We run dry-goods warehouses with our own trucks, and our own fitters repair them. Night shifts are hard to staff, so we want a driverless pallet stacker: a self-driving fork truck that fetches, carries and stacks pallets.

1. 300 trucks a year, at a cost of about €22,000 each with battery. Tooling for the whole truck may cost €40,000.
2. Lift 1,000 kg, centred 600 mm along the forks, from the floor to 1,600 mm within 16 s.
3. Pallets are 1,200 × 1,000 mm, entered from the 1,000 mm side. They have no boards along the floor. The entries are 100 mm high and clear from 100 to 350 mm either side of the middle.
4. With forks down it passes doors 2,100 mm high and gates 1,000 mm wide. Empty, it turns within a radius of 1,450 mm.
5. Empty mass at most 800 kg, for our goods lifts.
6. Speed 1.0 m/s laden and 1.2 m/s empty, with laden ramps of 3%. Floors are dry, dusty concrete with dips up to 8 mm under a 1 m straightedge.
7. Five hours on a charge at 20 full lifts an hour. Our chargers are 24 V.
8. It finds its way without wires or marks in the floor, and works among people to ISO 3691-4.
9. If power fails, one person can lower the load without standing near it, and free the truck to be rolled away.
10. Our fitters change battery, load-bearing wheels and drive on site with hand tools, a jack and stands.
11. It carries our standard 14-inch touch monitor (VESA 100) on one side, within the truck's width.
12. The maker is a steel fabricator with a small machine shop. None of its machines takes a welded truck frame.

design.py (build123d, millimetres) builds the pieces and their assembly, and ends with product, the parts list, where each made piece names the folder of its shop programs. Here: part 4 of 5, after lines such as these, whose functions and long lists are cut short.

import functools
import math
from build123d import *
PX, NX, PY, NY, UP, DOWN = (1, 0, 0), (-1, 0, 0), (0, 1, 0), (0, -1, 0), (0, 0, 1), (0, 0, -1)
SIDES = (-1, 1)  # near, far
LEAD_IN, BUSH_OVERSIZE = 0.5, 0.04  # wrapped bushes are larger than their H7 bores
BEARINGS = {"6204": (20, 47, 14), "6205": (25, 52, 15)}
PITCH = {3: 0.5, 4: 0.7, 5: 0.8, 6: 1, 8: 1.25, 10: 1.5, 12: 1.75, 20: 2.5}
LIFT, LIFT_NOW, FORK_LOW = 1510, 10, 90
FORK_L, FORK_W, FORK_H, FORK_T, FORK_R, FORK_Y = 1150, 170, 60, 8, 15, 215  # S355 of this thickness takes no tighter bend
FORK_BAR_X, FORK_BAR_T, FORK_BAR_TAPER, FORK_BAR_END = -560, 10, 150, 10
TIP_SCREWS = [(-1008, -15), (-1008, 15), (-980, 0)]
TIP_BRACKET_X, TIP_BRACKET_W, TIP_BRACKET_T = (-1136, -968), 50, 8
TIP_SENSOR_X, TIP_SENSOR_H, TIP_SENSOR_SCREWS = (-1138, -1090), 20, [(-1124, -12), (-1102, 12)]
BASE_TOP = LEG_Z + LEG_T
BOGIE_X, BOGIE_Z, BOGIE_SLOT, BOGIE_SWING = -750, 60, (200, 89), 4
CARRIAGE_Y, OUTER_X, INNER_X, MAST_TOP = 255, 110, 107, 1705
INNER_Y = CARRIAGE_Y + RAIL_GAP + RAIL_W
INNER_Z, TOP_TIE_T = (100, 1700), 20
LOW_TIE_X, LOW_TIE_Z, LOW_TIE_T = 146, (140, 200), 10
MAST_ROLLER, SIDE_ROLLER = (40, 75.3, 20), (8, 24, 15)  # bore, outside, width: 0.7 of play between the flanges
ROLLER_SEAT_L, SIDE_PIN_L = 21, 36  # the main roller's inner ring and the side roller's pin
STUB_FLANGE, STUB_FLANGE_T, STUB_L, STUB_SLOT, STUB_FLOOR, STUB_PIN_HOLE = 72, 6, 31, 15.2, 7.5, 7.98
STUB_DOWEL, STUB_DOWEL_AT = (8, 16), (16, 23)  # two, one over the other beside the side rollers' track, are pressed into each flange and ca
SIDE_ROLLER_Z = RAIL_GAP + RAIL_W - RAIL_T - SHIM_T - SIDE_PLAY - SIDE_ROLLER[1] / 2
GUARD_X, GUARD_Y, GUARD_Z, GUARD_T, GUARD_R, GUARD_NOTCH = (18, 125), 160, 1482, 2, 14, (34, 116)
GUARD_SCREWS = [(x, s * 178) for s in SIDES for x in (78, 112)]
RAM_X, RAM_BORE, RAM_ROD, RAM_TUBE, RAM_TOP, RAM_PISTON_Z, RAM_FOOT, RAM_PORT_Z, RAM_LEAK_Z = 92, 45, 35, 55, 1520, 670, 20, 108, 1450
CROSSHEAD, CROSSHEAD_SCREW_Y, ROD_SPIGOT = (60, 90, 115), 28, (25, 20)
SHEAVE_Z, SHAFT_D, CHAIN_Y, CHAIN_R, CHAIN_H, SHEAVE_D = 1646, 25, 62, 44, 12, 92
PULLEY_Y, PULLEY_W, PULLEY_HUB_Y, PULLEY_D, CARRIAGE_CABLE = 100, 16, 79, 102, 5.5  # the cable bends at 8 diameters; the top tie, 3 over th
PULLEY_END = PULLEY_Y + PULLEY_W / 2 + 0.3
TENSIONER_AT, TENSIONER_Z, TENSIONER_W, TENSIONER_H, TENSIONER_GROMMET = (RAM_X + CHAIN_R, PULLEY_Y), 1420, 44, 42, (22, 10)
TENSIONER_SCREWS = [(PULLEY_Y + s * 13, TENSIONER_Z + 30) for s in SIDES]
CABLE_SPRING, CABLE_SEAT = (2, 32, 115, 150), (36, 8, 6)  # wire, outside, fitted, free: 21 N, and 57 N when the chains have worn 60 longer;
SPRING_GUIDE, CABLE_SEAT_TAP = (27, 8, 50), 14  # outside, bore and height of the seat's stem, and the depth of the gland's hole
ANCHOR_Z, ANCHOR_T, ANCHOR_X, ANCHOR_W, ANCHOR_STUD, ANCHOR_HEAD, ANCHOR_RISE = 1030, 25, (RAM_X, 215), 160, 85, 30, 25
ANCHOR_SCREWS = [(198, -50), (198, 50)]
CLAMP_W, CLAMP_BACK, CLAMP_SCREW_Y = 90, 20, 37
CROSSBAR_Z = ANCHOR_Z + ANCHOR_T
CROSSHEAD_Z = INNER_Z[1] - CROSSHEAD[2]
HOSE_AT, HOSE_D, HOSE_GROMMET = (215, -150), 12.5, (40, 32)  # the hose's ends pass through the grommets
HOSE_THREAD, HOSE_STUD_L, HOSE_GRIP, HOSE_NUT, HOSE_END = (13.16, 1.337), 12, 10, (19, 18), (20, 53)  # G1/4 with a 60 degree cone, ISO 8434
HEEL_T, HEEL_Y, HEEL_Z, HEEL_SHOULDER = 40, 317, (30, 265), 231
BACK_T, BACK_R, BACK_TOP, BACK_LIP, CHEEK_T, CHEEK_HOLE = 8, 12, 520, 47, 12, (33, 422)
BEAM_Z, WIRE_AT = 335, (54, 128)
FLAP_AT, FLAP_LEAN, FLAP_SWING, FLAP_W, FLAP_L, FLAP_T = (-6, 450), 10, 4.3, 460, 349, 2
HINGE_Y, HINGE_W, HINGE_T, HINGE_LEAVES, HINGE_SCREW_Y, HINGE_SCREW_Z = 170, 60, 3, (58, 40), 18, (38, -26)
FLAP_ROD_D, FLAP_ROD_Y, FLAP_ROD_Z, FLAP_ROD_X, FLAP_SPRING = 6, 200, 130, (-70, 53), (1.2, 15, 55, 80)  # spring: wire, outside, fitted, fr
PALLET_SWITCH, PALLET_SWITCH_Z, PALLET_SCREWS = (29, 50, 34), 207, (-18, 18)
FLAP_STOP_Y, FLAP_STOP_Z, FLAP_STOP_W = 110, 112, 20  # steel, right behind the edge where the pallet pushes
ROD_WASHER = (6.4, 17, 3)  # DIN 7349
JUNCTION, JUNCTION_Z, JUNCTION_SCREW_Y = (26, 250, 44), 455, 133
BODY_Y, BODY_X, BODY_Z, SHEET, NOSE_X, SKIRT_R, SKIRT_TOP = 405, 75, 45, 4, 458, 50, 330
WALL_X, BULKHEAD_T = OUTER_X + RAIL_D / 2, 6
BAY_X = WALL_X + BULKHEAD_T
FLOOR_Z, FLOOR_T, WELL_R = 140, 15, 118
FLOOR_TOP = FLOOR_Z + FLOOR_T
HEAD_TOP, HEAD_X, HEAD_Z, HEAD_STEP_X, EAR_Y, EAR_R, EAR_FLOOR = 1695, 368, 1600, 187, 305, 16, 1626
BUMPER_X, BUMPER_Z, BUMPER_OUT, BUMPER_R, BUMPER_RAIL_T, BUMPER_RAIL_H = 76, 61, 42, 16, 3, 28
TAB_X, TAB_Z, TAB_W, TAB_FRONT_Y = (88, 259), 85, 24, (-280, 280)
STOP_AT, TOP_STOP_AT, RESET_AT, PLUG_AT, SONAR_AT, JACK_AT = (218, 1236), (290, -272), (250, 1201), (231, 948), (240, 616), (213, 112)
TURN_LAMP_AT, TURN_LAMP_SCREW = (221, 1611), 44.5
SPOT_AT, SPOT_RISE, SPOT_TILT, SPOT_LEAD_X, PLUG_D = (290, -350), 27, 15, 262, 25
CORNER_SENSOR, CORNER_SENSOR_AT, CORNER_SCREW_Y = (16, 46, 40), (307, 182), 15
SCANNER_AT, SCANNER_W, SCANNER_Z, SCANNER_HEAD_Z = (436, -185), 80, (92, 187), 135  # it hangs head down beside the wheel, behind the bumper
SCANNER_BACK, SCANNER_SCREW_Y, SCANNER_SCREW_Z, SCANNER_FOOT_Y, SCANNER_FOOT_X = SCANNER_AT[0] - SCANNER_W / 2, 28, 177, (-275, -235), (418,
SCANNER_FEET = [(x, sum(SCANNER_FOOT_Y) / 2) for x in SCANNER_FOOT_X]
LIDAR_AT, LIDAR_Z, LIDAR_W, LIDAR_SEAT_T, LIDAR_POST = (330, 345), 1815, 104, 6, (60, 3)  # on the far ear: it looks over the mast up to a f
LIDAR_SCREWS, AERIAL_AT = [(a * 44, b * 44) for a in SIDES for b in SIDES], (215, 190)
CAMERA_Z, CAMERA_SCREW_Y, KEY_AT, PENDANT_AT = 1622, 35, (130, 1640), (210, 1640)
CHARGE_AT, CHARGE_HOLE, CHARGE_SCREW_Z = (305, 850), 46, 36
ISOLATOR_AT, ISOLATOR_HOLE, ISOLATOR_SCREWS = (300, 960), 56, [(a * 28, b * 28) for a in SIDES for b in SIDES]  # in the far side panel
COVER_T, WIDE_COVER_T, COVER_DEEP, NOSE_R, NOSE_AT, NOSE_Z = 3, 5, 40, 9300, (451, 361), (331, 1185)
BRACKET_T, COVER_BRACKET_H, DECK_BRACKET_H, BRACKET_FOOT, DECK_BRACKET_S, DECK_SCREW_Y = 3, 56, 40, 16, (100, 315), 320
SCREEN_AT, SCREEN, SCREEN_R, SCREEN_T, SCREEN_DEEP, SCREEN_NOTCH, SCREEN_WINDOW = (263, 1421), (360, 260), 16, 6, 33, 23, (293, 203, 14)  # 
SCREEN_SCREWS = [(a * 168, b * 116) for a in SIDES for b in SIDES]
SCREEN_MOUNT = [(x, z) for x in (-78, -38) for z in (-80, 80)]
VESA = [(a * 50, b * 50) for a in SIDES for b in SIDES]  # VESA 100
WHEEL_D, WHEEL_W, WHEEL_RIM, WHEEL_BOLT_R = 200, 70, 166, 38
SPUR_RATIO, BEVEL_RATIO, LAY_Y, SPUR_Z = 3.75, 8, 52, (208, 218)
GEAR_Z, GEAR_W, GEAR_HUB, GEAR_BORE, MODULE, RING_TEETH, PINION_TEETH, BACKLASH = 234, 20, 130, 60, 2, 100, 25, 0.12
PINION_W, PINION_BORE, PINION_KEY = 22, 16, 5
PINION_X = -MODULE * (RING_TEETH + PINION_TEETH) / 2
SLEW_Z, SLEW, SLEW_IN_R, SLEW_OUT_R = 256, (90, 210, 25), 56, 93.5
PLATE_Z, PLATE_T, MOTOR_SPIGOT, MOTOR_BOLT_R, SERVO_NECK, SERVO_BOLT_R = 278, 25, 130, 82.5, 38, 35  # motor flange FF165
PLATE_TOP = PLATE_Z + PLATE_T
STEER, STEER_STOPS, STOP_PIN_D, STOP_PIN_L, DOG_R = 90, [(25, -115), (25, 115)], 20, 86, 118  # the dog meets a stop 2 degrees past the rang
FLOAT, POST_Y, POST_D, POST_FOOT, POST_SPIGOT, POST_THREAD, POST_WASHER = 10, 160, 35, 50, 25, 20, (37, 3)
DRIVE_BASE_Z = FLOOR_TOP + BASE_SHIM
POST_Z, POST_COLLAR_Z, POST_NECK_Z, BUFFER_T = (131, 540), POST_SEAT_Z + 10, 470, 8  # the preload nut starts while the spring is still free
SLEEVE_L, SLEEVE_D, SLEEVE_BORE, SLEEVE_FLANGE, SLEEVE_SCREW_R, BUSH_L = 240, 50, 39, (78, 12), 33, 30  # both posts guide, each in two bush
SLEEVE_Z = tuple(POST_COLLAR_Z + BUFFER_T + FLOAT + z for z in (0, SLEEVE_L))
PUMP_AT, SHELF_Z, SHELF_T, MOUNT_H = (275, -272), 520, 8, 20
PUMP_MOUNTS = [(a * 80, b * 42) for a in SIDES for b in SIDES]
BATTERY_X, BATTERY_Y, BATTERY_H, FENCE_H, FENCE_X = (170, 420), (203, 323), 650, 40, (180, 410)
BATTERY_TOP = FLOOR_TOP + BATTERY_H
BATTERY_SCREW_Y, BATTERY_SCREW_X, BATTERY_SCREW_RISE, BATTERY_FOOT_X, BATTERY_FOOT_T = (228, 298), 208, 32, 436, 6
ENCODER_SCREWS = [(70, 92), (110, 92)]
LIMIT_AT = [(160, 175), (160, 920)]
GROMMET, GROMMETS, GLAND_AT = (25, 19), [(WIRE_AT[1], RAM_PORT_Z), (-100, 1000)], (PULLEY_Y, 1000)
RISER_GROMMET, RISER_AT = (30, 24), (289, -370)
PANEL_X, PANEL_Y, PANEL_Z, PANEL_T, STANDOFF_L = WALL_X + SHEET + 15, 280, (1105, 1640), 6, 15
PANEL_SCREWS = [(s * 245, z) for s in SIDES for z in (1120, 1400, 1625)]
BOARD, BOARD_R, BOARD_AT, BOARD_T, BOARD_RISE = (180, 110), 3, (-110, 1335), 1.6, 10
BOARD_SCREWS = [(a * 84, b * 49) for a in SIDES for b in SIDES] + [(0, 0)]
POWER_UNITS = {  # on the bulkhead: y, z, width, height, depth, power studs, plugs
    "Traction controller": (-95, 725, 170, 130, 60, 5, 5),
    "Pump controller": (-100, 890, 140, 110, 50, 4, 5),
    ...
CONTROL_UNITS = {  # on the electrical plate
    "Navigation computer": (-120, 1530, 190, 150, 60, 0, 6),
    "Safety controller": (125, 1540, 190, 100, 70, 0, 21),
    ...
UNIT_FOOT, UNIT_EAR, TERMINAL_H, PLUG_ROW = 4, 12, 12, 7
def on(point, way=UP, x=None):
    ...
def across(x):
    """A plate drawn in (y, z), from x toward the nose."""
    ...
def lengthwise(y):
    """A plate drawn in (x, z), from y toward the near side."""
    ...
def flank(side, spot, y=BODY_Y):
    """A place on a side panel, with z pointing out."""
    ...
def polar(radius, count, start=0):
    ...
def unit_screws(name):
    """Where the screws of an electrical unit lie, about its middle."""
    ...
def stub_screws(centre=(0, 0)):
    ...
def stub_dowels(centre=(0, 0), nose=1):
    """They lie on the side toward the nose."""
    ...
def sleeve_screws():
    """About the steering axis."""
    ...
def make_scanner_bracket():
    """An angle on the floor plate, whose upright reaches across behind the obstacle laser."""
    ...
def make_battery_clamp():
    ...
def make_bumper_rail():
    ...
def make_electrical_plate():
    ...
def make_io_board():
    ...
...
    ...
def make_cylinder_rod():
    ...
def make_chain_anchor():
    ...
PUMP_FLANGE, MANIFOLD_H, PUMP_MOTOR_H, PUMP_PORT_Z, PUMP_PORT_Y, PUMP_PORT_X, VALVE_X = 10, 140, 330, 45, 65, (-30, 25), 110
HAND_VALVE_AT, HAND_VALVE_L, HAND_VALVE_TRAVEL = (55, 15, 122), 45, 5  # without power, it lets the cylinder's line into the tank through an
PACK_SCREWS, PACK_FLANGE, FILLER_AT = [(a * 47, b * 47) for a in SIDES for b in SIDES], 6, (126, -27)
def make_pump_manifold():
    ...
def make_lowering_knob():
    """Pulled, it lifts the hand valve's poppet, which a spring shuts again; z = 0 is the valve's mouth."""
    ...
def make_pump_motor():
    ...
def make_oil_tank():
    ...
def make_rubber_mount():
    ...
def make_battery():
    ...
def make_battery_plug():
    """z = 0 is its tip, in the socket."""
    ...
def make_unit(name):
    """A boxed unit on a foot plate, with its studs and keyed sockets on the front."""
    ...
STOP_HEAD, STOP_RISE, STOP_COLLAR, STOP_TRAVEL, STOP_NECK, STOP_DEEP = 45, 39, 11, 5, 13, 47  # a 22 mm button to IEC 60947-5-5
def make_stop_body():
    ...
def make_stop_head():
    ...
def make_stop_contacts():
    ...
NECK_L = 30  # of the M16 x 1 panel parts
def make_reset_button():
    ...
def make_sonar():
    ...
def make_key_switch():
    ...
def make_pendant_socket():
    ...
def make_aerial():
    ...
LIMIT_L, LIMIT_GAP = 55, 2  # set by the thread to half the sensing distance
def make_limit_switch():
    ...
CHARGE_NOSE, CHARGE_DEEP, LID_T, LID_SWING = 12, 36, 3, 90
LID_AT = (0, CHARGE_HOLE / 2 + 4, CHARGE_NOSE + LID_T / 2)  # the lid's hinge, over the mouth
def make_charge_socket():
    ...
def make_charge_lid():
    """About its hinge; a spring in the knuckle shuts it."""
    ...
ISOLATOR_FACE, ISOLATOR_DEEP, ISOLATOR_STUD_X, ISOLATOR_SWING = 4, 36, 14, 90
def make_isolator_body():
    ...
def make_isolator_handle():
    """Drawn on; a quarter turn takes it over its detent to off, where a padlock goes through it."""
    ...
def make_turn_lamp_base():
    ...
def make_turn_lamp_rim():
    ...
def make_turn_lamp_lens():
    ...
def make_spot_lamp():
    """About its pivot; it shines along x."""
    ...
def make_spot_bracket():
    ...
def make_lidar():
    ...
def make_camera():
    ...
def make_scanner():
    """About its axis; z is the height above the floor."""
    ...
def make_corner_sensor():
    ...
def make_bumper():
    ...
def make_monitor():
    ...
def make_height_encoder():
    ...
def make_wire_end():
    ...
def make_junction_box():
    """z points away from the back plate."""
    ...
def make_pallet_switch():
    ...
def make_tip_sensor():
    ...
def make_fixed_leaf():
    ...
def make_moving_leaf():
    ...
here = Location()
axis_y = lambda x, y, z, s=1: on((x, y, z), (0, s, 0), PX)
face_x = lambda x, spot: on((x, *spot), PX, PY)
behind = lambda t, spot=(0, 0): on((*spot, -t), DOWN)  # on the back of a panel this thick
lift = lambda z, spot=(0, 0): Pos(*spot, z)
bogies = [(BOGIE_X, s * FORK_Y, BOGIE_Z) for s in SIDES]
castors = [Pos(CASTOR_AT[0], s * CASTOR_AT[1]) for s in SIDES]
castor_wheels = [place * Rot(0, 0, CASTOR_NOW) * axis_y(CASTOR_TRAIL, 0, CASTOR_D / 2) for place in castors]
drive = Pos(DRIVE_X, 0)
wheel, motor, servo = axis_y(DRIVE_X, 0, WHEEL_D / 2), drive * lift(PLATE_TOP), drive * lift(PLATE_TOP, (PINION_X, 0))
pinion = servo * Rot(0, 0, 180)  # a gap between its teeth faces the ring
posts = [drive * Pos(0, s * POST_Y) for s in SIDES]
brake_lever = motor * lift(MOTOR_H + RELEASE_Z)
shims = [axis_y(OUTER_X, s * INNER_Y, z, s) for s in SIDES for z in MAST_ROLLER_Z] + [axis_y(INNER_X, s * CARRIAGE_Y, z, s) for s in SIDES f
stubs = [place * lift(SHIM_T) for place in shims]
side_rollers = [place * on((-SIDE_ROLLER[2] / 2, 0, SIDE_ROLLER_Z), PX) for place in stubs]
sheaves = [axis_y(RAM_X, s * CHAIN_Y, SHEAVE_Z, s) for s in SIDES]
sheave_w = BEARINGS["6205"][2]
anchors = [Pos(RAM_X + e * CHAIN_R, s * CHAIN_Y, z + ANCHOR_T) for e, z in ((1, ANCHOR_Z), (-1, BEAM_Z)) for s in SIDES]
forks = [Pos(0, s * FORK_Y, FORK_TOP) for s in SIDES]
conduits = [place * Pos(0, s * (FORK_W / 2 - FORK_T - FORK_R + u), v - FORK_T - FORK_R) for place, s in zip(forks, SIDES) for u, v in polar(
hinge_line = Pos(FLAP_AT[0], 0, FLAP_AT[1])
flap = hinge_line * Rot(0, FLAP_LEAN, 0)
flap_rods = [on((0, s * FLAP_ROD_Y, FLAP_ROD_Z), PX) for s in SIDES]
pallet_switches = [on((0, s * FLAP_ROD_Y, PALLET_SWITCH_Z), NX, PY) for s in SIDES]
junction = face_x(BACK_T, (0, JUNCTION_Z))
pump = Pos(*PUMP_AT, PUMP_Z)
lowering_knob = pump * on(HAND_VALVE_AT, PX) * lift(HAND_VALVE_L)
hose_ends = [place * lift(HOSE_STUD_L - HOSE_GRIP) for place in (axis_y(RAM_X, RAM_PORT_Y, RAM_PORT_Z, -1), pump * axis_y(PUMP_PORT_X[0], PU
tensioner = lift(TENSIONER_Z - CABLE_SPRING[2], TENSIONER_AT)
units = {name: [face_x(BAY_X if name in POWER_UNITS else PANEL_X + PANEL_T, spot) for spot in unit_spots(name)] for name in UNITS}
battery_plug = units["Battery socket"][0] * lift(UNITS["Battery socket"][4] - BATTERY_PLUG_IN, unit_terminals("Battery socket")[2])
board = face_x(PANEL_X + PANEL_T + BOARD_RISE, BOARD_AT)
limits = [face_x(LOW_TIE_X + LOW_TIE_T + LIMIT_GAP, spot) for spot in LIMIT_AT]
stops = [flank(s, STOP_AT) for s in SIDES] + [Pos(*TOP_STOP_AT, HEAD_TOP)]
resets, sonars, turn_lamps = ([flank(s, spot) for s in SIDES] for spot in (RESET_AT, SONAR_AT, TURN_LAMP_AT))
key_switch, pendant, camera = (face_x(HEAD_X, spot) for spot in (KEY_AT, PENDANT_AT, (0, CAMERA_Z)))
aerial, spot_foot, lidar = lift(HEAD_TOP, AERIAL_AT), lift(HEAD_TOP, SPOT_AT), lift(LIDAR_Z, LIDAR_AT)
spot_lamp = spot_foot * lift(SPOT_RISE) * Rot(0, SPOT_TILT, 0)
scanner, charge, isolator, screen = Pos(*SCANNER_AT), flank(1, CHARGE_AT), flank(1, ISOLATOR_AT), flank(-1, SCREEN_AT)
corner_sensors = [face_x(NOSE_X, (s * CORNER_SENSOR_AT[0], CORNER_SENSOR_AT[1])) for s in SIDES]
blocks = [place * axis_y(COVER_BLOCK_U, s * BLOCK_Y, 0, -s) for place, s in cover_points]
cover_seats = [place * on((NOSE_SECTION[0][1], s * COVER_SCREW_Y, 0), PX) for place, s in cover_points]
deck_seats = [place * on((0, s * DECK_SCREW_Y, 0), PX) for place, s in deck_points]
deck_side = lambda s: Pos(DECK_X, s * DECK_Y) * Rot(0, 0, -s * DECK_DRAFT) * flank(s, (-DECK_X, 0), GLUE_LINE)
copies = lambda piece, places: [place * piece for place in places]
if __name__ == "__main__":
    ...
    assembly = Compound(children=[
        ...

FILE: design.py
        *copies(make_guide_sleeve(), posts),  # Guide sleeve
        *copies(screw("Sleeve screw"), [drive * behind(-PLATE_Z, spot) for spot in sleeve_screws()]),  # Sleeve screw
        *copies(make_ring(POST_D, SLEEVE_BORE + BUSH_OVERSIZE, BUSH_L), [place * lift(z) for place in posts for z in (SLEEVE_Z[0], SLEEVE_Z[1] - BUSH_L)]),  # Sleeve bush
        *copies(make_steering_stop(), [motor * Pos(*spot) for spot in STEER_STOPS]),  # Steering stop
        drive * lift(SLEW_Z) * make_slewing_outer_ring(),  # Slewing outer ring-1
        drive * lift(SLEW_Z) * make_slewing_inner_ring(),  # Slewing inner ring-1
        *copies(screw("Slewing screw"), [motor * Pos(*spot) for spot in polar(SLEW_OUT_R, 8, 22.5)]),  # Slewing screw
        drive * lift(GEAR_Z) * make_steering_ring(),  # Steering ring-1
        *copies(screw("Ring screw"), [drive * lift(SLEW_Z + SLEW[2] - SLEW_SINK, spot) for spot in polar(SLEW_IN_R, 8)]),  # Ring screw
        drive * make_gearbox_housing(),  # Gearbox housing-1
        drive * make_gearbox_input(),  # Gearbox input-1
        drive * Pos(0, LAY_Y) * make_gearbox_lay_shaft(),  # Gearbox lay shaft-1
        wheel * make_gearbox_output(),  # Gearbox output-1
        wheel * make_wheel_centre(),  # Drive wheel centre-1
        wheel * tyre(WHEEL_D, WHEEL_RIM, WHEEL_W),  # Drive tyre-1
        *copies(screw("Wheel screw"), [wheel * behind(7, spot) for spot in polar(WHEEL_BOLT_R, 5)]),  # Wheel screw
        motor * make_traction_stator(),  # Traction stator-1
        motor * make_traction_rotor(),  # Traction rotor-1
        motor * make_key(MOTOR_KEY, MOTOR_SHAFT, MOTOR_KEY_Z),  # Motor key-1
        motor * lift(MOTOR_H) * make_brake_body(),  # Brake body-1
        motor * lift(MOTOR_H) * make_brake_disc(),  # Brake disc-1
        brake_lever * make_brake_lever(),  # Brake lever-1
        motor * lift(MOTOR_H + BRAKE_H) * make_traction_encoder(),  # Traction encoder-1
        *copies(screw("Motor screw"), [motor * lift(12, spot) for spot in polar(MOTOR_BOLT_R, 4, 45)]),  # Motor screw
        servo * make_steering_reducer(),  # Steering reducer-1
        pinion * make_steering_shaft(),  # Steering shaft-1
        servo * lift(REDUCER_H) * make_steering_servo(),  # Steering servo-1
        *copies(screw("Servo screw"), [servo * lift(SERVO_FLANGE, spot) for spot in polar(SERVO_BOLT_R, 4, 45)]),  # Servo screw
        pinion * make_key(SERVO_KEY, PINION_BORE, SERVO_KEY_Z),  # Pinion key-1
        pinion * lift(GEAR_Z - PLATE_TOP) * make_steering_pinion(),  # Steering pinion-1
        drive * lift(GEAR_Z - 2, (PINION_X, 0)) * make_ring(5.3, 22, 2),  # Pinion washer-1
        drive * lift(GEAR_Z) * behind(2, (PINION_X, 0)) * screw("Pinion screw"),  # Pinion screw-1
        Pos(RAM_X, 0) * make_cylinder_barrel(),  # Cylinder barrel-1
        Pos(RAM_X, 0) * make_cylinder_rod(),  # Cylinder rod-1
        lift(ANCHOR_Z) * make_anchor_block(),  # Anchor block-1
        *copies(screw("Anchor screw"), [lift(CROSSBAR_Z + ANCHOR_T, spot) for spot in ANCHOR_SCREWS]),  # Anchor screw
        lift(ANCHOR_Z, (RAM_X, 0)) * make_cylinder_clamp(),  # Cylinder clamp-1
        *copies(screw("Clamp screw"), [on((RAM_X - CLAMP_BACK, s * CLAMP_SCREW_Y, ANCHOR_Z + ANCHOR_T / 2), NX) for s in SIDES]),  # Clamp screw
        *copies(make_chain_anchor(), anchors),  # Chain anchor
        *copies(nut("Anchor nut"), [place * face for place in anchors for face in (here, behind(ANCHOR_T))]),  # Anchor nut
        Pos(INNER_X, -INNER_Y, INNER_Z[0]) * make_near_inner_rail(),  # Near inner rail-1
        Pos(INNER_X, INNER_Y, INNER_Z[0]) * Rot(0, 0, 180) * make_far_inner_rail(),  # Far inner rail-1
        lift(INNER_Z[1]) * make_top_tie(),  # Top tie-1
        Pos(LOW_TIE_X, 0) * make_low_tie(),  # Low tie-1
        *copies(make_stub_shim(), shims),  # Stub shim
        *copies(make_roller_stub(), stubs),  # Roller stub
        *copies(screw("Stub screw"), [place * lift(STUB_FLANGE_T, spot) for place in stubs for spot in stub_screws()]),  # Stub screw
        *copies(make_dowel(*STUB_DOWEL), [place * lift(STUB_FLANGE_T - STUB_DOWEL[1], spot) for place in stubs for spot in stub_dowels()]),  # Stub dowel
        *copies(inner_ring(SIDE_ROLLER), side_rollers),  # Side roller inner ring
        *copies(outer_ring(SIDE_ROLLER), side_rollers),  # Side roller outer ring
        *copies(make_dowel(SIDE_ROLLER[0], SIDE_PIN_L), [place * on((-SIDE_PIN_L / 2, 0, SIDE_ROLLER_Z), PX) for place in stubs]),  # Side roller pin
        *copies(inner_ring((*MAST_ROLLER[:2], ROLLER_SEAT_L)), [place * lift(STUB_FLANGE_T) for place in stubs]),  # Main roller inner ring
        *copies(outer_ring(MAST_ROLLER), [place * lift(STUB_FLANGE_T + (ROLLER_SEAT_L - MAST_ROLLER[2]) / 2) for place in stubs]),  # Main roller outer ring
        *copies(make_circlip(MAST_ROLLER[0]), [place * lift(STUB_FLANGE_T + ROLLER_SEAT_L + 0.05) * Rot(0, 0, 90) for place in stubs]),  # Stub circlip
        lift(CROSSHEAD_Z, (RAM_X, 0)) * make_crosshead(),  # Crosshead-1
        *copies(screw("Crosshead screw"), [Pos(RAM_X, s * CROSSHEAD_SCREW_Y, INNER_Z[1] + TOP_TIE_T) for s in SIDES]),  # Crosshead screw
        axis_y(RAM_X, 0, SHEAVE_Z) * make_sheave_shaft(),  # Sheave shaft-1
        *copies(screw("Set screw"), [on((RAM_X - SHAFT_D / 2 - 15.98, 0, z), NX) for z in (SHEAVE_Z, CROSSHEAD_Z + ROD_SPIGOT[1] / 2 + 1)]),  # Set screw
        *copies(make_ring(SHAFT_D + 0.1, 32, 2), [place * lift(-sheave_w - 2) for place in sheaves]),  # Sheave spacer
        *copies(make_sheave(), sheaves),  # Sheave
        *copies(inner_ring(BEARINGS["6205"]), [place * lift(z) for place in sheaves for z in (-sheave_w, 0)]),  # Sheave bearing inner ring
        *copies(outer_ring(BEARINGS["6205"]), [place * lift(z) for place in sheaves for z in (-sheave_w, 0)]),  # Sheave bearing outer ring
        *copies(make_bore_circlip(), [place * lift(sheave_w + 0.05) for place in sheaves]),  # Sheave circlip
        *copies(make_circlip(SHAFT_D), [place * lift(sheave_w + 0.05) for place in sheaves] + [axis_y(RAM_X, PULLEY_END + 0.05, SHEAVE_Z)]),  # Shaft circlip
        axis_y(RAM_X, PULLEY_Y, SHEAVE_Z) * make_cable_pulley(),  # Cable pulley-1
        here * make_tensioner_bracket(),  # Tensioner bracket-1
        *copies(screw("Tensioner screw"), [on((WALL_X - BRACKET_T, *spot), NX) for spot in TENSIONER_SCREWS]),  # Tensioner screw
        lift(TENSIONER_Z + BRACKET_T, TENSIONER_AT) * behind(0) * make_grommet(*TENSIONER_GROMMET, BRACKET_T),  # Tensioner grommet-1
        tensioner * make_cable_spring(),  # Cable spring-1
        tensioner * make_cable_seat(),  # Cable seat-1
        here * make_sheave_guard(),  # Sheave guard-1
        lift(GUARD_Z) * make_guard_floor(),  # Guard floor-1
        lift(INNER_Z[1] - GUARD_T) * make_guard_lid(),  # Guard lid-1
        *copies(screw("Guard screw"), [lift(INNER_Z[1]) * behind(GUARD_T, spot) for spot in GUARD_SCREWS]),  # Guard screw
        across(0) * make_heel_plate(),  # Heel plate-1
        here * make_back_plate(),  # Back plate-1
        *copies(make_carriage_cheek(), [lengthwise(CHEEK_T - CARRIAGE_Y), lengthwise(CARRIAGE_Y)]),  # Carriage cheek
        lift(BEAM_Z) * make_anchor_beam(),  # Anchor beam-1
        *copies(make_fork(), forks),  # Fork
        *copies(make_fork_bar(), [place * lengthwise(y) for place in forks for y in (FORK_T + FORK_BAR_T - FORK_W / 2, FORK_W / 2 - FORK_T)]),  # Fork bar
        *copies(make_fork_tip(), forks),  # Fork tip
        *copies(make_cable_conduit(), conduits),  # Cable conduit
        *copies(make_tip_bracket(), [place * lift(-FORK_T - TIP_BRACKET_T) for place in forks]),  # Tip bracket
        *copies(screw("Tip screw"), [place * Pos(*spot) for place in forks for spot in TIP_SCREWS]),  # Tip screw
        *copies(make_tip_sensor(), [place * lift(-FORK_T - TIP_BRACKET_T) for place in forks]),  # Tip sensor
        *copies(screw("Tip sensor screw"), [place * behind(FORK_T + TIP_BRACKET_T + TIP_SENSOR_H, spot) for place in forks for spot in TIP_SENSOR_SCREWS]),  # Tip sensor screw
        *copies(make_pallet_switch(), pallet_switches),  # Pallet switch
        *copies(screw("Pallet switch screw"), [place * Pos(u, 0, PALLET_SWITCH[0] - 5) for place in pallet_switches for u in PALLET_SCREWS]),  # Pallet switch screw
        *copies(make_flap_stop(), [Pos(0, s * FLAP_STOP_Y) for s in SIDES]),  # Flap stop
        junction * make_junction_box(),  # Junction box-1
        *copies(screw("Junction screw"), [junction * Pos(s * JUNCTION_SCREW_Y, 0, 3) for s in SIDES]),  # Junction screw
        Pos(*WIRE_AT, BEAM_Z) * make_wire_end(),  # Wire end-1
        flap * make_pallet_flap(),  # Pallet flap-1
        *copies(make_fixed_leaf(), [hinge_line * Pos(0, s * HINGE_Y) for s in SIDES]),  # Fixed leaf
        *copies(make_moving_leaf(), [flap * Pos(0, s * HINGE_Y) for s in SIDES]),  # Moving leaf
        *copies(screw("Hinge screw"), [on((-HINGE_T, s * HINGE_Y + e * HINGE_SCREW_Y, FLAP_AT[1] + HINGE_SCREW_Z[0]), NX) for s in SIDES for e in SIDES]),  # Hinge screw
        *copies(screw("Flap screw"), [flap * on((-HINGE_T - FLAP_T, s * HINGE_Y + e * HINGE_SCREW_Y, HINGE_SCREW_Z[1]), NX) for s in SIDES for e in SIDES]),  # Flap screw
        *copies(nut("Flap nut"), [flap * on((0, s * HINGE_Y + e * HINGE_SCREW_Y, HINGE_SCREW_Z[1]), PX) for s in SIDES for e in SIDES]),  # Flap nut
        *copies(make_flap_rod(), flap_rods),  # Flap rod
        *copies(make_flap_spring(), [place * lift(-FLAP_SPRING[2]) for place in flap_rods]),  # Flap spring
        *copies(make_ring(*ROD_WASHER), [place * lift(z) for z in (HEEL_T, -FLAP_SPRING[2] - ROD_WASHER[2]) for place in flap_rods]),  # Rod washer
        *copies(nut("Rod nut"), [place * lift(HEEL_T + ROD_WASHER[2]) for place in flap_rods]),  # Rod nut
        lift(BASE_TOP) * make_height_encoder(),  # Height encoder-1
        *copies(screw("Encoder screw"), [lift(BASE_TOP + 4, spot) for spot in ENCODER_SCREWS]),  # Encoder screw
        *copies(make_limit_switch(), limits),  # Limit switch
        *copies(nut("Limit switch nut"), [face_x(BAY_X, spot) for spot in LIMIT_AT]),  # Limit switch nut
        *copies(make_rubber_mount(), [pump * lift(-MOUNT_H, spot) for spot in PUMP_MOUNTS]),  # Rubber mount
        *copies(nut("Mount nut"), [pump * behind(MOUNT_H + SHELF_T, spot) for spot in PUMP_MOUNTS]),  # Mount nut
        pump * make_pump_manifold(),  # Pump manifold-1
        lowering_knob * make_lowering_knob(),  # Lowering knob-1
        pump * make_pump_motor(),  # Pump motor-1
        pump * make_oil_tank(),  # Oil tank-1
        *copies(screw("Pack screw"), [pump * face for spot in PACK_SCREWS for face in (lift(MANIFOLD_H + PACK_FLANGE, spot), behind(PACK_FLANGE, spot))]),  # Pack screw
        *copies(screw("Pump screw"), [pump * lift(PUMP_FLANGE, spot) for spot in PUMP_MOUNTS]),  # Pump screw
        *copies(make_hose_end(), hose_ends),  # Hose end
        lift(FLOOR_TOP) * make_battery(),  # Battery-1
        *copies(screw("Battery foot screw"), [Pos(BATTERY_FOOT_X, y, FLOOR_TOP + BATTERY_FOOT_T) for y in BATTERY_SCREW_Y]),  # Battery foot screw
        lift(BATTERY_TOP) * make_battery_clamp(),  # Battery clamp-1
        *copies(screw("Battery screw"), [Pos(BATTERY_SCREW_X, y, BATTERY_TOP + SHEET) for y in BATTERY_SCREW_Y]),  # Battery screw
        *copies(screw("Battery clamp screw"), [face_x(BAY_X + SHEET, (y, BATTERY_TOP + BATTERY_SCREW_RISE)) for y in BATTERY_SCREW_Y]),  # Battery clamp screw
        *copies(make_unit("Traction controller"), units["Traction controller"]),  # Traction controller
        *copies(make_unit("Pump controller"), units["Pump controller"]),  # Pump controller
        *copies(make_unit("Steering drive"), units["Steering drive"]),  # Steering drive
        *copies(make_unit("Contactor"), units["Contactor"]),  # Contactor
        *copies(make_unit("Main fuse"), units["Main fuse"]),  # Main fuse
        *copies(make_unit("Steering fuse"), units["Steering fuse"]),  # Steering fuse
        *copies(make_unit("Battery socket"), units["Battery socket"]),  # Battery socket
        *copies(make_unit("Plus bar"), units["Plus bar"]),  # Plus bar
        *copies(make_unit("Minus bar"), units["Minus bar"]),  # Minus bar
        battery_plug * make_battery_plug(),  # Battery plug-1
        *copies(screw("Power unit screw"), [place * lift(UNIT_FOOT, spot) for name in POWER_UNITS for place in units[name] for spot in unit_screws(name)]),  # Power unit screw
        *copies(make_standoff(4, 7, STANDOFF_L), [face_x(WALL_X + SHEET, spot) for spot in PANEL_SCREWS]),  # Plate standoff
        across(PANEL_X) * make_electrical_plate(),  # Electrical plate-1
        *copies(screw("Plate screw"), [face_x(PANEL_X + PANEL_T, spot) for spot in PANEL_SCREWS]),  # Plate screw
        *copies(make_unit("Navigation computer"), units["Navigation computer"]),  # Navigation computer
        *copies(make_unit("Safety controller"), units["Safety controller"]),  # Safety controller
        *copies(make_unit("Network switch"), units["Network switch"]),  # Network switch
        *copies(make_unit("DC converter"), units["DC converter"]),  # DC converter
        *copies(make_unit("Fuse block"), units["Fuse block"]),  # Fuse block
        *copies(make_unit("Speaker"), units["Speaker"]),  # Speaker
        *copies(screw("Control unit screw"), [units[name][0] * lift(UNIT_FOOT, spot) for name in CONTROL_UNITS for spot in unit_screws(name)]),  # Control unit screw
        *copies(make_standoff(3, 5.5, BOARD_RISE), [board * lift(-BOARD_RISE, spot) for spot in BOARD_SCREWS]),  # Board standoff
        board * make_io_board(),  # IO board-1
        *copies(screw("Board screw"), [board * lift(BOARD_T, spot) for spot in BOARD_SCREWS]),  # Board screw
        *copies(make_stop_body(), stops),  # Stop body
        *copies(make_stop_head(), stops),  # Stop head
        *copies(make_ring(22, 29, 6), [place * behind(SHEET) for place in stops]),  # Stop nut
        *copies(make_stop_contacts(), stops),  # Stop contacts
        *copies(make_reset_button(), resets),  # Reset button
        *copies(make_sonar(), sonars),  # Sonar
        key_switch * make_key_switch(),  # Key switch-1
        pendant * make_pendant_socket(),  # Pendant socket-1
        aerial * make_aerial(),  # Aerial-1
        *copies(nut("Panel nut"), [place * behind(SHEET) for place in resets + sonars + [key_switch, pendant, aerial]]),  # Panel nut
        *copies(make_hole_plug(), [flank(s, PLUG_AT) for s in SIDES]),  # Hole plug
        charge * make_charge_socket(),  # Charge socket-1
        charge * Pos(*LID_AT) * make_charge_lid(),  # Charge lid-1
        *copies(screw("Charge socket screw"), [charge * Pos(0, s * CHARGE_SCREW_Z, 3) for s in SIDES]),  # Charge socket screw
        isolator * make_isolator_body(),  # Isolator body-1
        isolator * make_isolator_handle(),  # Isolator handle-1
        *copies(screw("Isolator screw"), [isolator * lift(ISOLATOR_FACE, spot) for spot in ISOLATOR_SCREWS]),  # Isolator screw
        *copies(make_turn_lamp_base(), turn_lamps),  # Turn lamp base
        *copies(make_turn_lamp_rim(), turn_lamps),  # Turn lamp rim
        *copies(make_turn_lamp_lens(), [place * Pos(s * 7.5, 0) for place in turn_lamps for s in SIDES]),  # Turn lamp lens
        *copies(screw("Lamp screw"), [place * Pos(0, s * TURN_LAMP_SCREW, 3) for place in turn_lamps for s in SIDES]),  # Lamp screw
        Pos(SPOT_LEAD_X, SPOT_AT[1], HEAD_TOP - SHEET) * make_grommet(8, 4.2, SHEET),  # Lead grommet-1
        spot_foot * make_spot_bracket(),  # Spot bracket-1
        spot_lamp * make_spot_lamp(),  # Spot lamp-1
        spot_foot * behind(SHEET) * nut("Spot lamp nut"),  # Spot lamp nut-1
        lidar * make_lidar(),  # Navigation laser-1
        *copies(screw("Lidar screw"), [lidar * lift(LIDAR_SEAT_T, spot) for spot in LIDAR_SCREWS]),  # Lidar screw
        camera * make_camera(),  # Camera-1
        *copies(screw("Camera screw"), [camera * behind(SHEET, (s * CAMERA_SCREW_Y, 0)) for s in SIDES]),  # Camera screw
        scanner * make_scanner(),  # Obstacle laser-1
        here * make_scanner_bracket(),  # Scanner bracket-1

        *copies(screw("Scanner screw"), [on((SCANNER_BACK - SHEET, SCANNER_AT[1] + s * SCANNER_SCREW_Y, SCANNER_SCREW_Z), NX) for s in SIDES]),  # Scanner screw
        *copies(screw("Scanner foot screw"), [lift(FLOOR_TOP + SHEET, spot) for spot in SCANNER_FEET]),  # Scanner foot screw
        *copies(make_corner_sensor(), corner_sensors),  # Corner sensor
        *copies(screw("Corner sensor screw"), [place * behind(SHEET, (s * CORNER_SCREW_Y, 0)) for place in corner_sensors for s in SIDES]),  # Corner sensor screw
        screen * make_screen_plate(),  # Screen plate-1
        screen * lift(SCREEN_T) * make_monitor(),  # Touch screen-1
        *copies(screw("Monitor screw"), [screen * behind(0, spot) for spot in VESA]),  # Monitor screw
        *copies(screw("Screen mount screw"), [screen * behind(SHEET, spot) for spot in SCREEN_MOUNT]),  # Screen mount screw
        screen * lift(SCREEN_T) * make_screen_housing(),  # Screen housing-1
        *copies(screw("Housing screw"), [screen * lift(SCREEN_T + COVER_T, spot) for spot in SCREEN_SCREWS]),  # Housing screw
        flank(-1, (0, 0), BODY_Y - COVER_DEEP) * make_near_trim(),  # Near trim-1
        flank(1, (0, 0), BODY_Y - COVER_DEEP) * make_far_trim(),  # Far trim-1
        *copies(make_trim_block(), blocks),  # Trim block
        *copies(make_insert(), blocks),  # Insert
        *copies(screw("Trim screw"), [place * lift(BRACKET_T) for place in blocks]),  # Trim screw
        here * make_top_deck(),  # Top deck-1
        deck_side(-1) * make_near_deck_cheek(),  # Near deck cheek-1
        deck_side(1) * make_far_deck_cheek(),  # Far deck cheek-1
        *copies(screw("Deck screw"), deck_seats),  # Deck screw
        here * make_nose_cover(),  # Nose cover-1
        *copies(screw("Cover screw"), cover_seats),  # Cover screw
        here * make_bumper_rail(),  # Bumper rail-1
        lift(BUMPER_Z) * make_bumper(),  # Bumper-1
        *copies(screw("Tab screw"), [flank(s, (x, TAB_Z), BODY_Y + BUMPER_RAIL_T) for s in SIDES for x in TAB_X] + [face_x(NOSE_X + BUMPER_RAIL_T, (y, TAB_Z)) for y in TAB_FRONT_Y]),  # Tab screw
    ])

    # ------------------------------------------------------------ product

    def each(name, *numbers):
        """Copies of a piece: these numbers, or a range of them."""
        return [f"{name}-{k}" for n in numbers or (1,) for k in (n if isinstance(n, range) else (n,))]

    def every(name, count):
        return each(name, range(1, count + 1))

    def one(*names, k=1):
        return [f"{name}-{k}" for name in names]

    def thread(male, d, start, end, pitch=None):
        return {"male": male, "d": d, "pitch": pitch or PITCH[d], "from": list(start), "to": list(end)}

    def tapped(d, spots, z0, z1):
        return [thread(False, d, (*spot, z0), (*spot, z1)) for spot in spots]

    def hose_thread(male, start, along, length):
        return thread(male, HOSE_THREAD[0], start, Vector(start) + Vector(along) * length, HOSE_THREAD[1])

    def made(material, finish, **more):
        return {"material": material, "finish": finish, **more}

    def bought(name, material, finish, grams, threads=None, **more):
        return {"bought": name, "material": material, "finish": finish, "grams": grams, **({"threads": threads} if threads else {}), **more}

    S235, S355, C45, ALLOY = "mild steel S235", "structural steel S355", "steel C45", "alloy steel 42CrMo4"
    GREY, DARK, BLACK, SILVER, TREAD = "#525254 paint", "#48484a paint", "#2a2a2c plastic", "#e2e2e4 paint", "#7a6414 plastic"
    neck = [thread(True, 16, (0, 0, -NECK_L), (0, 0, -1), 1)]
    pair = lambda u: [(-u, 0), (u, 0)]

    pieces = {
        **{name: made(S355, DARK) for name in ("Leg", "Cylinder seat", "Outer rail", "Near inner rail", "Far inner rail", "Top tie", "Low tie", "Heel plate", "Carriage cheek", "Anchor beam", "Fork", "Fork bar", "Crossbar", "Floor plate")},
        **{name: made(S235, DARK) for name in ("Skid", "Lifting tie", "Bulkhead", "Back wall", "Pump shelf", "Battery fence", "Cover bracket", "Deck bracket", "Back plate", "Fork tip", "Cable conduit", "Sheave guard", "Guard floor", "Guard lid", "Pallet flap", "Flap rod", "Flap stop")},
        **{name: made(S235, GREY) for name in ("Near side panel", "Far side panel", "Skirt", "Skirt strip", "Head plate", "Ear wall", "Ear cap", "Laser post", "Laser seat", "Bumper rail", "Screen plate")},
        **{name: made(S355, "zinc steel") for name in ("Rocker plate", "Drive base", "Float plate", "Anchor block", "Cylinder clamp", "Crosshead")},
        **{name: made(S235, "zinc steel") for name in ("Battery clamp", "Tip bracket", "Scanner bracket", "Tensioner bracket", "Stub shim")},
        **{name: made(C45, "blackened steel") for name in ("Guide sleeve", "Spring cap", "Steering stop")},
        **{name: made(ALLOY, "blackened steel") for name in ("Roller axle", "Rocker pin", "Roller stub", "Sheave", "Sheave shaft", "Float post", "Steering ring", "Steering pinion")},
        **{name: made("acetal (POM)", "white plastic") for name in ("Cable pulley", "Cable seat")},
        "Float spring": made("spring steel", "blue paint"),
        **{name: made("spring steel", "blackened steel") for name in ("Flap spring", "Cable spring")},
        "Float buffer": made("rubber NBR", "black rubber"),
        "Electrical plate": made("aluminium 5052-H32", "aluminium"),
        "IO board": made("FR4", "green"),
        **{name: made("ABS", SILVER) for name in ("Near trim", "Far trim")},
        **{name: made("ABS", BLACK) for name in ("Top deck", "Nose cover", "Trim block")},
        **{name: made("ABS", "#444446 plastic") for name in ("Near deck cheek", "Far deck cheek")},
        "Screen housing": made("ABS", "#555557 plastic"),
    }
    for name, piece in pieces.items():
        piece["folder"] = name.lower().replace(" ", "_")

    ROLLER, CASTOR, WHEEL = "polyurethane load roller 85 x 64 for two 6204 bearings, 600 kg", "swivel castor 100 x 50, polyurethane, plate 135 x 110, 400 kg", "polyurethane drive wheel 200 x 70, 900 kg"
    GEARBOX, SLEWING = "vertical drive gearbox 30:1, spur and bevel, 300 N m", "sealed slewing ring 90 x 210 x 27, static 77 kN"
    MOTOR, SERVO = "AC traction motor 24 V 1.1 kW 2800 rpm, with 8 N m spring brake, its hand release, and two-channel safety encoder", "servo gearmotor 24 V 400 W, planetary 50:1, absolute safety encoder"
    RAM, PACK = "single-acting hydraulic cylinder 45/35 x 755 with burst valve, 210 bar", "hydraulic power pack 24 V 2.2 kW, 5.2 l/min, 180 bar, 3 l tank, with check, relief and holding valves, a pressure-compensated proportional lowering valve for 6 l/min and a manual lowering valve for 2 l/min"
    STOP, LAMP, SPOT, HINGE = "emergency stop button 22 mm, 45 mm head, twist release, 2 NC", "LED turn lamp 24 V 3 W", "blue LED spot lamp 24 V 10 W on a bracket", "steel hinge 60 x 98 x 3"
    MAIN, SIDE = "sealed mast roller bearing 40 x 75.3 x 20, static 32 kN", "sealed needle track roller bearing NATV 8 PP, 8 x 24 x 15, static 11 kN"
    CONNECTOR, INLET = "two-pole battery connector 24 V 250 A, socket and plug with handle", "keyed charging socket 24 V 160 A with pilot contacts and a sprung lid"
    ISOLATOR = "rotary battery isolator switch 24 V 300 A, load-breaking, lockable, with detent"
    pieces |= {name: {"bought": f"{standard} M{d}x{length}"} for name, (standard, d, length) in SCREWS.items()}
    pieces |= {name: {"bought": row[0]} for name, row in NUTS.items()}
    pieces |= {f"{name} {ring} ring": {"bought": f"BEARING {size}"} for name, size in (("Roller bearing", 6204), ("Sheave bearing", 6205)) for ring in ("inner", "outer")}
    pieces |= {
        "Clinch nut": {"bought": "CLINCH M5"}, "Insert": {"bought": "INSERT M5x8"}, "Post washer": {"bought": "ISO7089 M20"},
        "Stub dowel": {"bought": "ISO2338 8x16"}, "Side roller pin": {"bought": "ISO2338 8x36"}, "Side roller inner ring": bought(SIDE, "bearing steel", "ground steel", 10), "Side roller outer ring": bought(SIDE, "bearing steel", "ground steel", 32),
        "Pin circlip": bought("shaft circlip DIN 471 16 x 1", "spring steel", "blackened steel", 1, flexible=True),
        "Shaft circlip": bought("shaft circlip DIN 471 25 x 1.2", "spring steel", "blackened steel", 2, flexible=True),
        "Stub circlip": bought("shaft circlip DIN 471 40 x 1.75", "spring steel", "blackened steel", 6, flexible=True),
        "Sheave circlip": bought("bore circlip DIN 472 52 x 2", "spring steel", "blackened steel", 9, flexible=True),
        "Roller shim": bought("shim ring DIN 988 20 x 28 x 1", "steel", "steel", 2),
        "Base shim": bought("shim ring DIN 988 10 x 16 x 1", "steel", "steel", 1),
        "Sheave spacer": bought("support ring DIN 988 25 x 32 x 2", "steel", "steel", 5),
        "Pinion washer": bought("shaft end washer 5.3 x 22 x 2", "steel", "zinc steel", 6),
        "Rod washer": bought("thick washer DIN 7349 M6", "steel", "blackened steel", 4.5),
        "Rocker bush": bought("wrapped bush 16 x 18 x 10, PTFE lined", "bronze", "bronze", 4),
        "Sleeve bush": bought("wrapped bush 35 x 39 x 30, PTFE lined", "bronze", "bronze", 55),
        "Motor key": bought("parallel key DIN 6885 A 6 x 6 x 28", "steel", "steel", 8),
        "Pinion key": bought("parallel key DIN 6885 A 5 x 5 x 18", "steel", "steel", 3),
        **{name: bought(f"rubber grommet {hole} x {bore} x {wall}", "rubber", "black rubber", grams, flexible=True)
           for name, (hole, bore), wall, grams in (("Grommet", GROMMET, BULKHEAD_T, 3), ("Floor grommet", GROMMET, FLOOR_T, 5), ("Shelf grommet", RISER_GROMMET, SHELF_T, 4), ("Laser grommet", GROMMET, SHEET, 3),
                                                   ("Hose grommet", HOSE_GROMMET, BULKHEAD_T, 7), ("Floor hose grommet", HOSE_GROMMET, FLOOR_T, 12), ("Tensioner grommet", TENSIONER_GROMMET, BRACKET_T, 3))},
        "Cable gland": {"bought": "GLAND M16"},
        "Lead grommet": bought("rubber grommet 8 x 4 x 4", "rubber", "black rubber", 0.5, flexible=True),
        "Hole plug": bought("nylon hole plug 25, flat", "pa6", "#525254 plastic", 2, flexible=True),
        "Plate standoff": bought("hexagon standoff M4 x 15, male and female", "steel", "zinc steel", 5, [thread(True, 4, (0, 0, 0), (0, 0, -5)), *tapped(4, [(0, 0)], STANDOFF_L, 0.3 * STANDOFF_L)]),
        "Board standoff": bought("hexagon standoff M3 x 10, male and female", "brass", "brass", 2, [thread(True, 3, (0, 0, 0), (0, 0, -5)), *tapped(3, [(0, 0)], BOARD_RISE, 0.3 * BOARD_RISE)]),
        "Load roller hub": bought(ROLLER, "steel", "#62521c paint", 1250), "Load roller tyre": bought(ROLLER, "polyurethane", TREAD, 125),
        "Castor plate": bought(CASTOR, "steel", "zinc steel", 1350), "Castor fork": bought(CASTOR, "steel", "zinc steel", 1100),
        "Castor hub": bought(CASTOR, "cast iron", "#55534c paint", 1300), "Castor tyre": bought(CASTOR, "polyurethane", TREAD, 120),
        "Drive wheel centre": bought(WHEEL, "cast iron", "#55534c paint", 3900), "Drive tyre": bought(WHEEL, "polyurethane", TREAD, 820),
        "Gearbox housing": bought(GEARBOX, "ductile iron", "black paint", 9000, tapped(8, polar(SLEW_IN_R, 8), GEAR_Z, GEAR_Z - 14)),
        "Gearbox input": bought(GEARBOX, "steel", "steel", 450), "Gearbox lay shaft": bought(GEARBOX, "steel", "steel", 700),
        "Gearbox output": bought(GEARBOX, "steel", "steel", 2000, tapped(10, polar(WHEEL_BOLT_R, 5), 5, 19)),
        "Slewing inner ring": bought(SLEWING, "bearing steel", "ground steel", 1900),
        "Slewing outer ring": bought(SLEWING, "bearing steel", "ground steel", 3400, tapped(8, polar(SLEW_OUT_R, 8, 22.5), SLEW[2] + 2, 2)),
        "Traction stator": bought(MOTOR, "aluminium", "black paint", 8000), "Traction rotor": bought(MOTOR, "steel", "steel", 4100),
        "Brake body": bought(MOTOR, "steel", "zinc steel", 1360), "Brake disc": bought(MOTOR, "steel", "black", 145), "Brake lever": bought(MOTOR, "steel", "red paint", 130), "Traction encoder": bought(MOTOR, "aluminium", "aluminium", 150),
        "Steering reducer": bought(SERVO, "steel", "aluminium", 1300), "Steering servo": bought(SERVO, "aluminium", "black paint", 1400),
        "Steering shaft": bought(SERVO, "steel", "steel", 400, tapped(5, [(0, 0)], GEAR_Z + 1 - PLATE_TOP, GEAR_Z + 14 - PLATE_TOP)),
        "Main roller inner ring": bought(MAIN, "bearing steel", "ground steel", 130), "Main roller outer ring": bought(MAIN, "bearing steel", "ground steel", 370),
        "Cylinder barrel": bought(RAM, "steel", "black paint", 10500, [hose_thread(True, (0, RAM_PORT_Y, RAM_PORT_Z), NY, HOSE_STUD_L)]), "Cylinder rod": bought(RAM, "steel", "chrome", 7100),
        "Hose end": bought("crimped hose end DN6 with G1/4 swivel nut, 400 bar", "steel", "zinc steel", 75, [hose_thread(False, (0, 0, 0), UP, HOSE_GRIP)]),
        "Chain anchor": bought("anchor bolt M12 for leaf chain LH0834, 31 kN", "steel", "zinc steel", 125, [thread(True, 12, (0, 0, ANCHOR_RISE + 15 - ANCHOR_STUD), (0, 0, ANCHOR_RISE - 2))]),
        "Pump manifold": bought(PACK, "aluminium", "aluminium", 6700, tapped(5, PACK_SCREWS, 0, 14) + tapped(5, PACK_SCREWS, MANIFOLD_H, MANIFOLD_H - 14)
                                + [hose_thread(True, (PUMP_PORT_X[0], PUMP_PORT_Y, PUMP_PORT_Z), PY, HOSE_STUD_L)]),
        "Pump motor": bought(PACK, "steel", "black paint", 8500), "Oil tank": bought(PACK, "HDPE", "white plastic", 3000), "Lowering knob": bought(PACK, "aluminium", "red paint", 25),
        "Rubber mount": bought("rubber buffer mount 30 x 20 M8, stud 20 mm and tapped hole, chloroprene", "steel and rubber", "black rubber", 44, [thread(True, 8, (0, 0, 0), (0, 0, -20)), *tapped(8, [(0, 0)], MOUNT_H, MOUNT_H - 7)]),
        "Fixed leaf": bought(HINGE, "steel", "black paint", 105), "Moving leaf": bought(HINGE, "steel", "black paint", 60),
        "Battery": bought("lithium iron phosphate battery 24 V 135 Ah with management, protection and thermistors", "steel", "#27405e paint", 44000, tapped(6, [(BATTERY_SCREW_X, y) for y in BATTERY_SCREW_Y], BATTERY_H, BATTERY_H - 12)),
        "Traction controller": bought("AC motor controller 24 V 180 A, CAN, with precharge and safe torque off", "aluminium", "black plastic", 1700),
        "Pump controller": bought("DC pump motor controller 24 V 200 A, CAN, with precharge, enable input and proportional valve output", "aluminium", "black plastic", 1100),
        "Steering drive": bought("servo drive 24 V 60 A peak, CAN, with precharge and safe torque off", "aluminium", "blue paint", 600),
        "Contactor": bought("DC contactor 24 V 200 A", "pa6", "black plastic", 480),
        "Main fuse": bought("fuse holder with 200 A, 125 A and 15 A strip fuses on one feed", "pa6", "grey plastic", 320),
        "Steering fuse": bought("fuse holder with 40 A strip fuse", "pa6", "grey plastic", 70),
        "Plus bar": bought("busbar 24 V 250 A, tinned copper on an insulating foot, four M8 studs", "pa6", "red plastic", 300),
        "Minus bar": bought("busbar 24 V 250 A, tinned copper on an insulating foot, six M8 studs", "pa6", "black plastic", 380),
        "Isolator body": bought(ISOLATOR, "pa6", "black plastic", 230), "Isolator handle": bought(ISOLATOR, "pa6", "red plastic", 25),
        "Battery socket": bought(CONNECTOR, "pa6", "grey plastic", 380), "Battery plug": bought(CONNECTOR, "pa6", "grey plastic", 230),
        "Navigation computer": bought("fanless navigation computer with gyro, 24 V 30 W", "aluminium", "aluminium", 1900),
        "Safety controller": bought("two-channel safety controller 24 V with encoder inputs, speed monitoring, 2 A outputs and Ethernet", "pc", "yellow plastic", 950),
        "Network switch": bought("network switch with 5.8 GHz radio, 24 V, powering its ports", "aluminium", "blue paint", 450),
        "DC converter": bought("isolated DC/DC converter 24 V to 24 V 150 W, regulated, for an input of 16 to 36 and surges of 50", "aluminium", "aluminium", 500),
        "Fuse block": bought("fuse block with a 24 V 10 A relay and blade fuses", "pa6", "grey plastic", 150),
        "Speaker": bought("voice speaker 24 V 10 W", "abs", "black plastic", 350),
        "Stop body": bought(STOP, "pa6", "black plastic", 14, [thread(True, 22, (0, 0, -STOP_NECK), (0, 0, -0.5), 1.5)]), "Stop head": bought(STOP, "pa6", "#f4302c plastic", 16),
        "Stop nut": bought(STOP, "pa6", "grey plastic", 4, [thread(False, 22, (0, 0, 0), (0, 0, 6), 1.5)]), "Stop contacts": bought(STOP, "pa6", "grey plastic", 28),
        "Reset button": bought("recessed push button 16 mm, 24 V", "aluminium", "black paint", 15, neck),
        "Sonar": bought("ultrasonic sensor 24 V, M16", "abs", "#525254 plastic", 30, neck),
        "Key switch": bought("key switch 16 mm, 24 V 3 A", "brass", "chrome", 40, neck),
        "Pendant socket": bought("keyed socket M16 for the hand control", "brass", "chrome", 25, neck),
        "Aerial": bought("Wi-Fi aerial 5.8 GHz, M16", "abs", "black plastic", 35, neck),
        "Limit switch": bought("flush inductive proximity switch M12, 4 mm, 24 V", "brass", "chrome", 30, [thread(True, 12, (0, 0, 0), (0, 0, LIMIT_L - 12), 1)]),
        "Charge socket": bought(INLET, "pa6", "black plastic", 190), "Charge lid": bought(INLET, "pa6", "black plastic", 8),
        "Turn lamp base": bought(LAMP, "pc", "#525254 plastic", 40), "Turn lamp rim": bought(LAMP, "pc", "black plastic", 8), "Turn lamp lens": bought(LAMP, "pc", "#f6f060 plastic", 3),
        "Spot lamp": bought(SPOT, "aluminium", "#333335 paint", 330), "Spot bracket": bought(SPOT, "steel", "#333335 paint", 70, [thread(True, 8, (0, 0, -16), (0, 0, -1))]),
        "Navigation laser": bought("navigation laser scanner 360 degrees, 24 V 8 W", "aluminium", "black paint", 830),
        "Camera": bought("3D camera 24 V 5 W", "aluminium", "black paint", 220, tapped(4, pair(CAMERA_SCREW_Y), 0, 9)),
        "Obstacle laser": bought("safety laser scanner 80 x 80 x 95, 5 m, switched fields, Ethernet, 24 V 6 W", "aluminium", "black paint", 800,
                                 [thread(False, 5, *[(u - SCANNER_W / 2, s * SCANNER_SCREW_Y, SCANNER_SCREW_Z) for u in (0, 11)]) for s in SIDES]),
        "Corner sensor": bought("optical distance sensor 24 V", "abs", "#3a3a3c plastic", 45, tapped(4, pair(CORNER_SCREW_Y), 0, 9)),
        "Bumper": bought("rubber safety edge 39 x 32, bent to shape, 24 V", "rubber EPDM", "#404042 rubber", 1150),
        "Touch screen": bought("touch monitor 14 inch, 24 V 12 W, VESA 100", "glass", "#5c5c5e paint", 1700, tapped(4, VESA, 0, 9)),
        "Height encoder": bought("two-channel safety draw-wire encoder 2 m, 24 V", "aluminium", "aluminium", 450),
        "Wire end": bought("draw-wire end fitting M5", "steel", "zinc steel", 8, [thread(True, 5, (0, 0, 0), (0, 0, 8))]),
        "Junction box": bought("sensor junction box, four M8 ports, 24 V", "pa6", "black plastic", 250),
        "Pallet switch": bought("inductive block switch 24 V, 15 mm", "pbt", "#404042 plastic", 90),
        "Tip sensor": bought("photoelectric sensor 24 V", "abs", "black plastic", 45),
    }
    pieces["Float post"]["threads"] = [thread(True, 20, (0, 0, POST_Z[0]), (0, 0, DRIVE_BASE_Z + 1)), thread(True, 20, (0, 0, POST_Z[1]), (0, 0, POST_NECK_Z + 6))]
    pieces["Cable seat"]["threads"] = [thread(False, 16, (0, 0, -CABLE_SEAT[1]), (0, 0, CABLE_SEAT_TAP - CABLE_SEAT[1]), 1.5)]
    pieces["Flap rod"]["threads"] = [thread(True, 6, (0, 0, FLAP_ROD_X[1]), (0, 0, HEEL_T - 5))]

    # Bodies and joints
    point = lambda place, *p: list((place * Pos(*(p or (0, 0, 0)))).position)
    way = lambda place: list(place.z_axis.direction)
    hinge = lambda name, parent, place, **more: {"name": name, "type": "hinge", "on": parent, "moves": name, "at": point(place), "axis": way(place), **more}
    slide = lambda name, parent, place, span, **more: {"name": name, "type": "slide", "on": parent, "moves": name, "at": point(place), "axis": way(place), "range": span, **more}
    four = lambda k: range(4 * k - 3, 4 * k + 1)
    stub_set = lambda numbers: [c for k in numbers for c in one("Stub shim", "Roller stub", "Side roller inner ring", "Side roller pin", "Main roller inner ring", "Stub circlip", k=k) + each("Stub screw", four(k)) + each("Stub dowel", *two(k))]
    two = lambda k: (2 * k - 1, 2 * k)
    stroke = [-LIFT_NOW / 2, (LIFT - LIFT_NOW) / 2]

    bodies = {
        "frame": one("Bulkhead"),
        "float": one("Float plate", "Slewing outer ring", "Traction stator", "Brake body", "Traction encoder", "Steering reducer", "Steering servo") + every("Guide sleeve", 2) + every("Sleeve bush", 4) + every("Sleeve screw", 12)
        + every("Steering stop", 2) + every("Slewing screw", 8) + every("Motor screw", 4) + every("Servo screw", 4),
        "steering": one("Gearbox housing", "Steering ring", "Slewing inner ring") + every("Ring screw", 8),
        "traction": one("Gearbox output", "Drive wheel centre", "Drive tyre") + every("Wheel screw", 5),
        "traction rotor": one("Traction rotor", "Gearbox input", "Motor key", "Brake disc"),
        "lay shaft": one("Gearbox lay shaft"),
        "steering pinion": one("Steering shaft", "Steering pinion", "Pinion key", "Pinion washer", "Pinion screw"),
        "mast": one("Near inner rail", "Far inner rail", "Top tie", "Low tie", "Cylinder rod", "Crosshead", "Sheave shaft", "Sheave guard", "Guard floor", "Guard lid") + stub_set(range(1, 5))
        + every("Crosshead screw", 2) + every("Set screw", 2) + every("Sheave spacer", 2) + every("Sheave bearing inner ring", 4) + every("Shaft circlip", 3) + every("Guard screw", 4),
        "carriage": one("Heel plate", "Back plate", "Anchor beam", "Junction box", "Wire end") + stub_set(range(5, 9)) + each("Chain anchor", 3, 4) + each("Anchor nut", range(5, 9))
        + [c for k in (1, 2) for c in one("Carriage cheek", "Fork", "Fork tip", "Cable conduit", "Tip bracket", "Tip sensor", "Pallet switch", "Flap stop", "Junction screw", "Fixed leaf", "Flap spring", k=k)]
        + every("Fork bar", 4) + every("Tip screw", 6) + every("Tip sensor screw", 4) + every("Pallet switch screw", 4) + every("Hinge screw", 4),
        "flap": one("Pallet flap") + [c for k in (1, 2) for c in one("Moving leaf", "Flap rod", "Rod nut", k=k)] + every("Rod washer", 4) + every("Flap screw", 4) + every("Flap nut", 4),
        **{name.lower(): one(name) for name in ("Cable pulley", "Brake lever", "Lowering knob", "Isolator handle", "Charge lid")},
    }
    joints = [
        slide("float", "frame", motor, [-FLOAT, FLOAT]),
        hinge("steering", "float", drive * lift(SLEW_Z + 14), range=[-STEER, STEER]),
        hinge("traction", "steering", wheel),
        hinge("lay shaft", "steering", drive * lift(SPUR_Z[0], (0, LAY_Y))),
        hinge("traction rotor", "float", motor * lift(100)),
        hinge("steering pinion", "float", servo),
        slide("mast", "frame", lift(SHEAVE_Z, (RAM_X, 0)), stroke),
        slide("carriage", "mast", lift(BEAM_Z, (INNER_X, 0)), stroke),
        hinge("flap", "carriage", axis_y(FLAP_AT[0], 0, FLAP_AT[1], -1), range=[0, FLAP_SWING]),
        hinge("cable pulley", "mast", axis_y(RAM_X, PULLEY_Y, SHEAVE_Z)),
        hinge("brake lever", "float", brake_lever * on((0, 0, 0), PX), range=[0, RELEASE_SWING], holds_by="hand"),
        slide("lowering knob", "frame", lowering_knob, [0, HAND_VALVE_TRAVEL], holds_by="hand"),
        hinge("isolator handle", "frame", isolator, range=[0, ISOLATOR_SWING], holds_by=one("Isolator handle", "Isolator body")),
        hinge("charge lid", "frame", charge * on(LID_AT, NX), range=[0, LID_SWING], holds_by="hand"),
    ]
    for k in (1, 2):
        axles = [c for n in two(k) for c in one("Rocker plate", "Rocker bush", "Roller axle", k=n) + each("Roller bearing inner ring", *two(n)) + each("Roller shim", *two(n)) + each("Axle screw", *two(n))]
        bodies |= {f"rocker {k}": axles, f"castor {k}": each("Castor fork", k), f"castor wheel {k}": one("Castor hub", "Castor tyre", k=k), f"sheave {k}": one("Sheave", "Sheave circlip", k=k) + each("Sheave bearing outer ring", *two(k))}
        joints += [hinge(f"rocker {k}", "frame", axis_y(*bogies[k - 1]), range=[-BOGIE_SWING, BOGIE_SWING]), hinge(f"castor {k}", "frame", castors[k - 1] * lift(120)),
                   hinge(f"castor wheel {k}", f"castor {k}", castor_wheels[k - 1]), hinge(f"sheave {k}", "mast", sheaves[k - 1])]
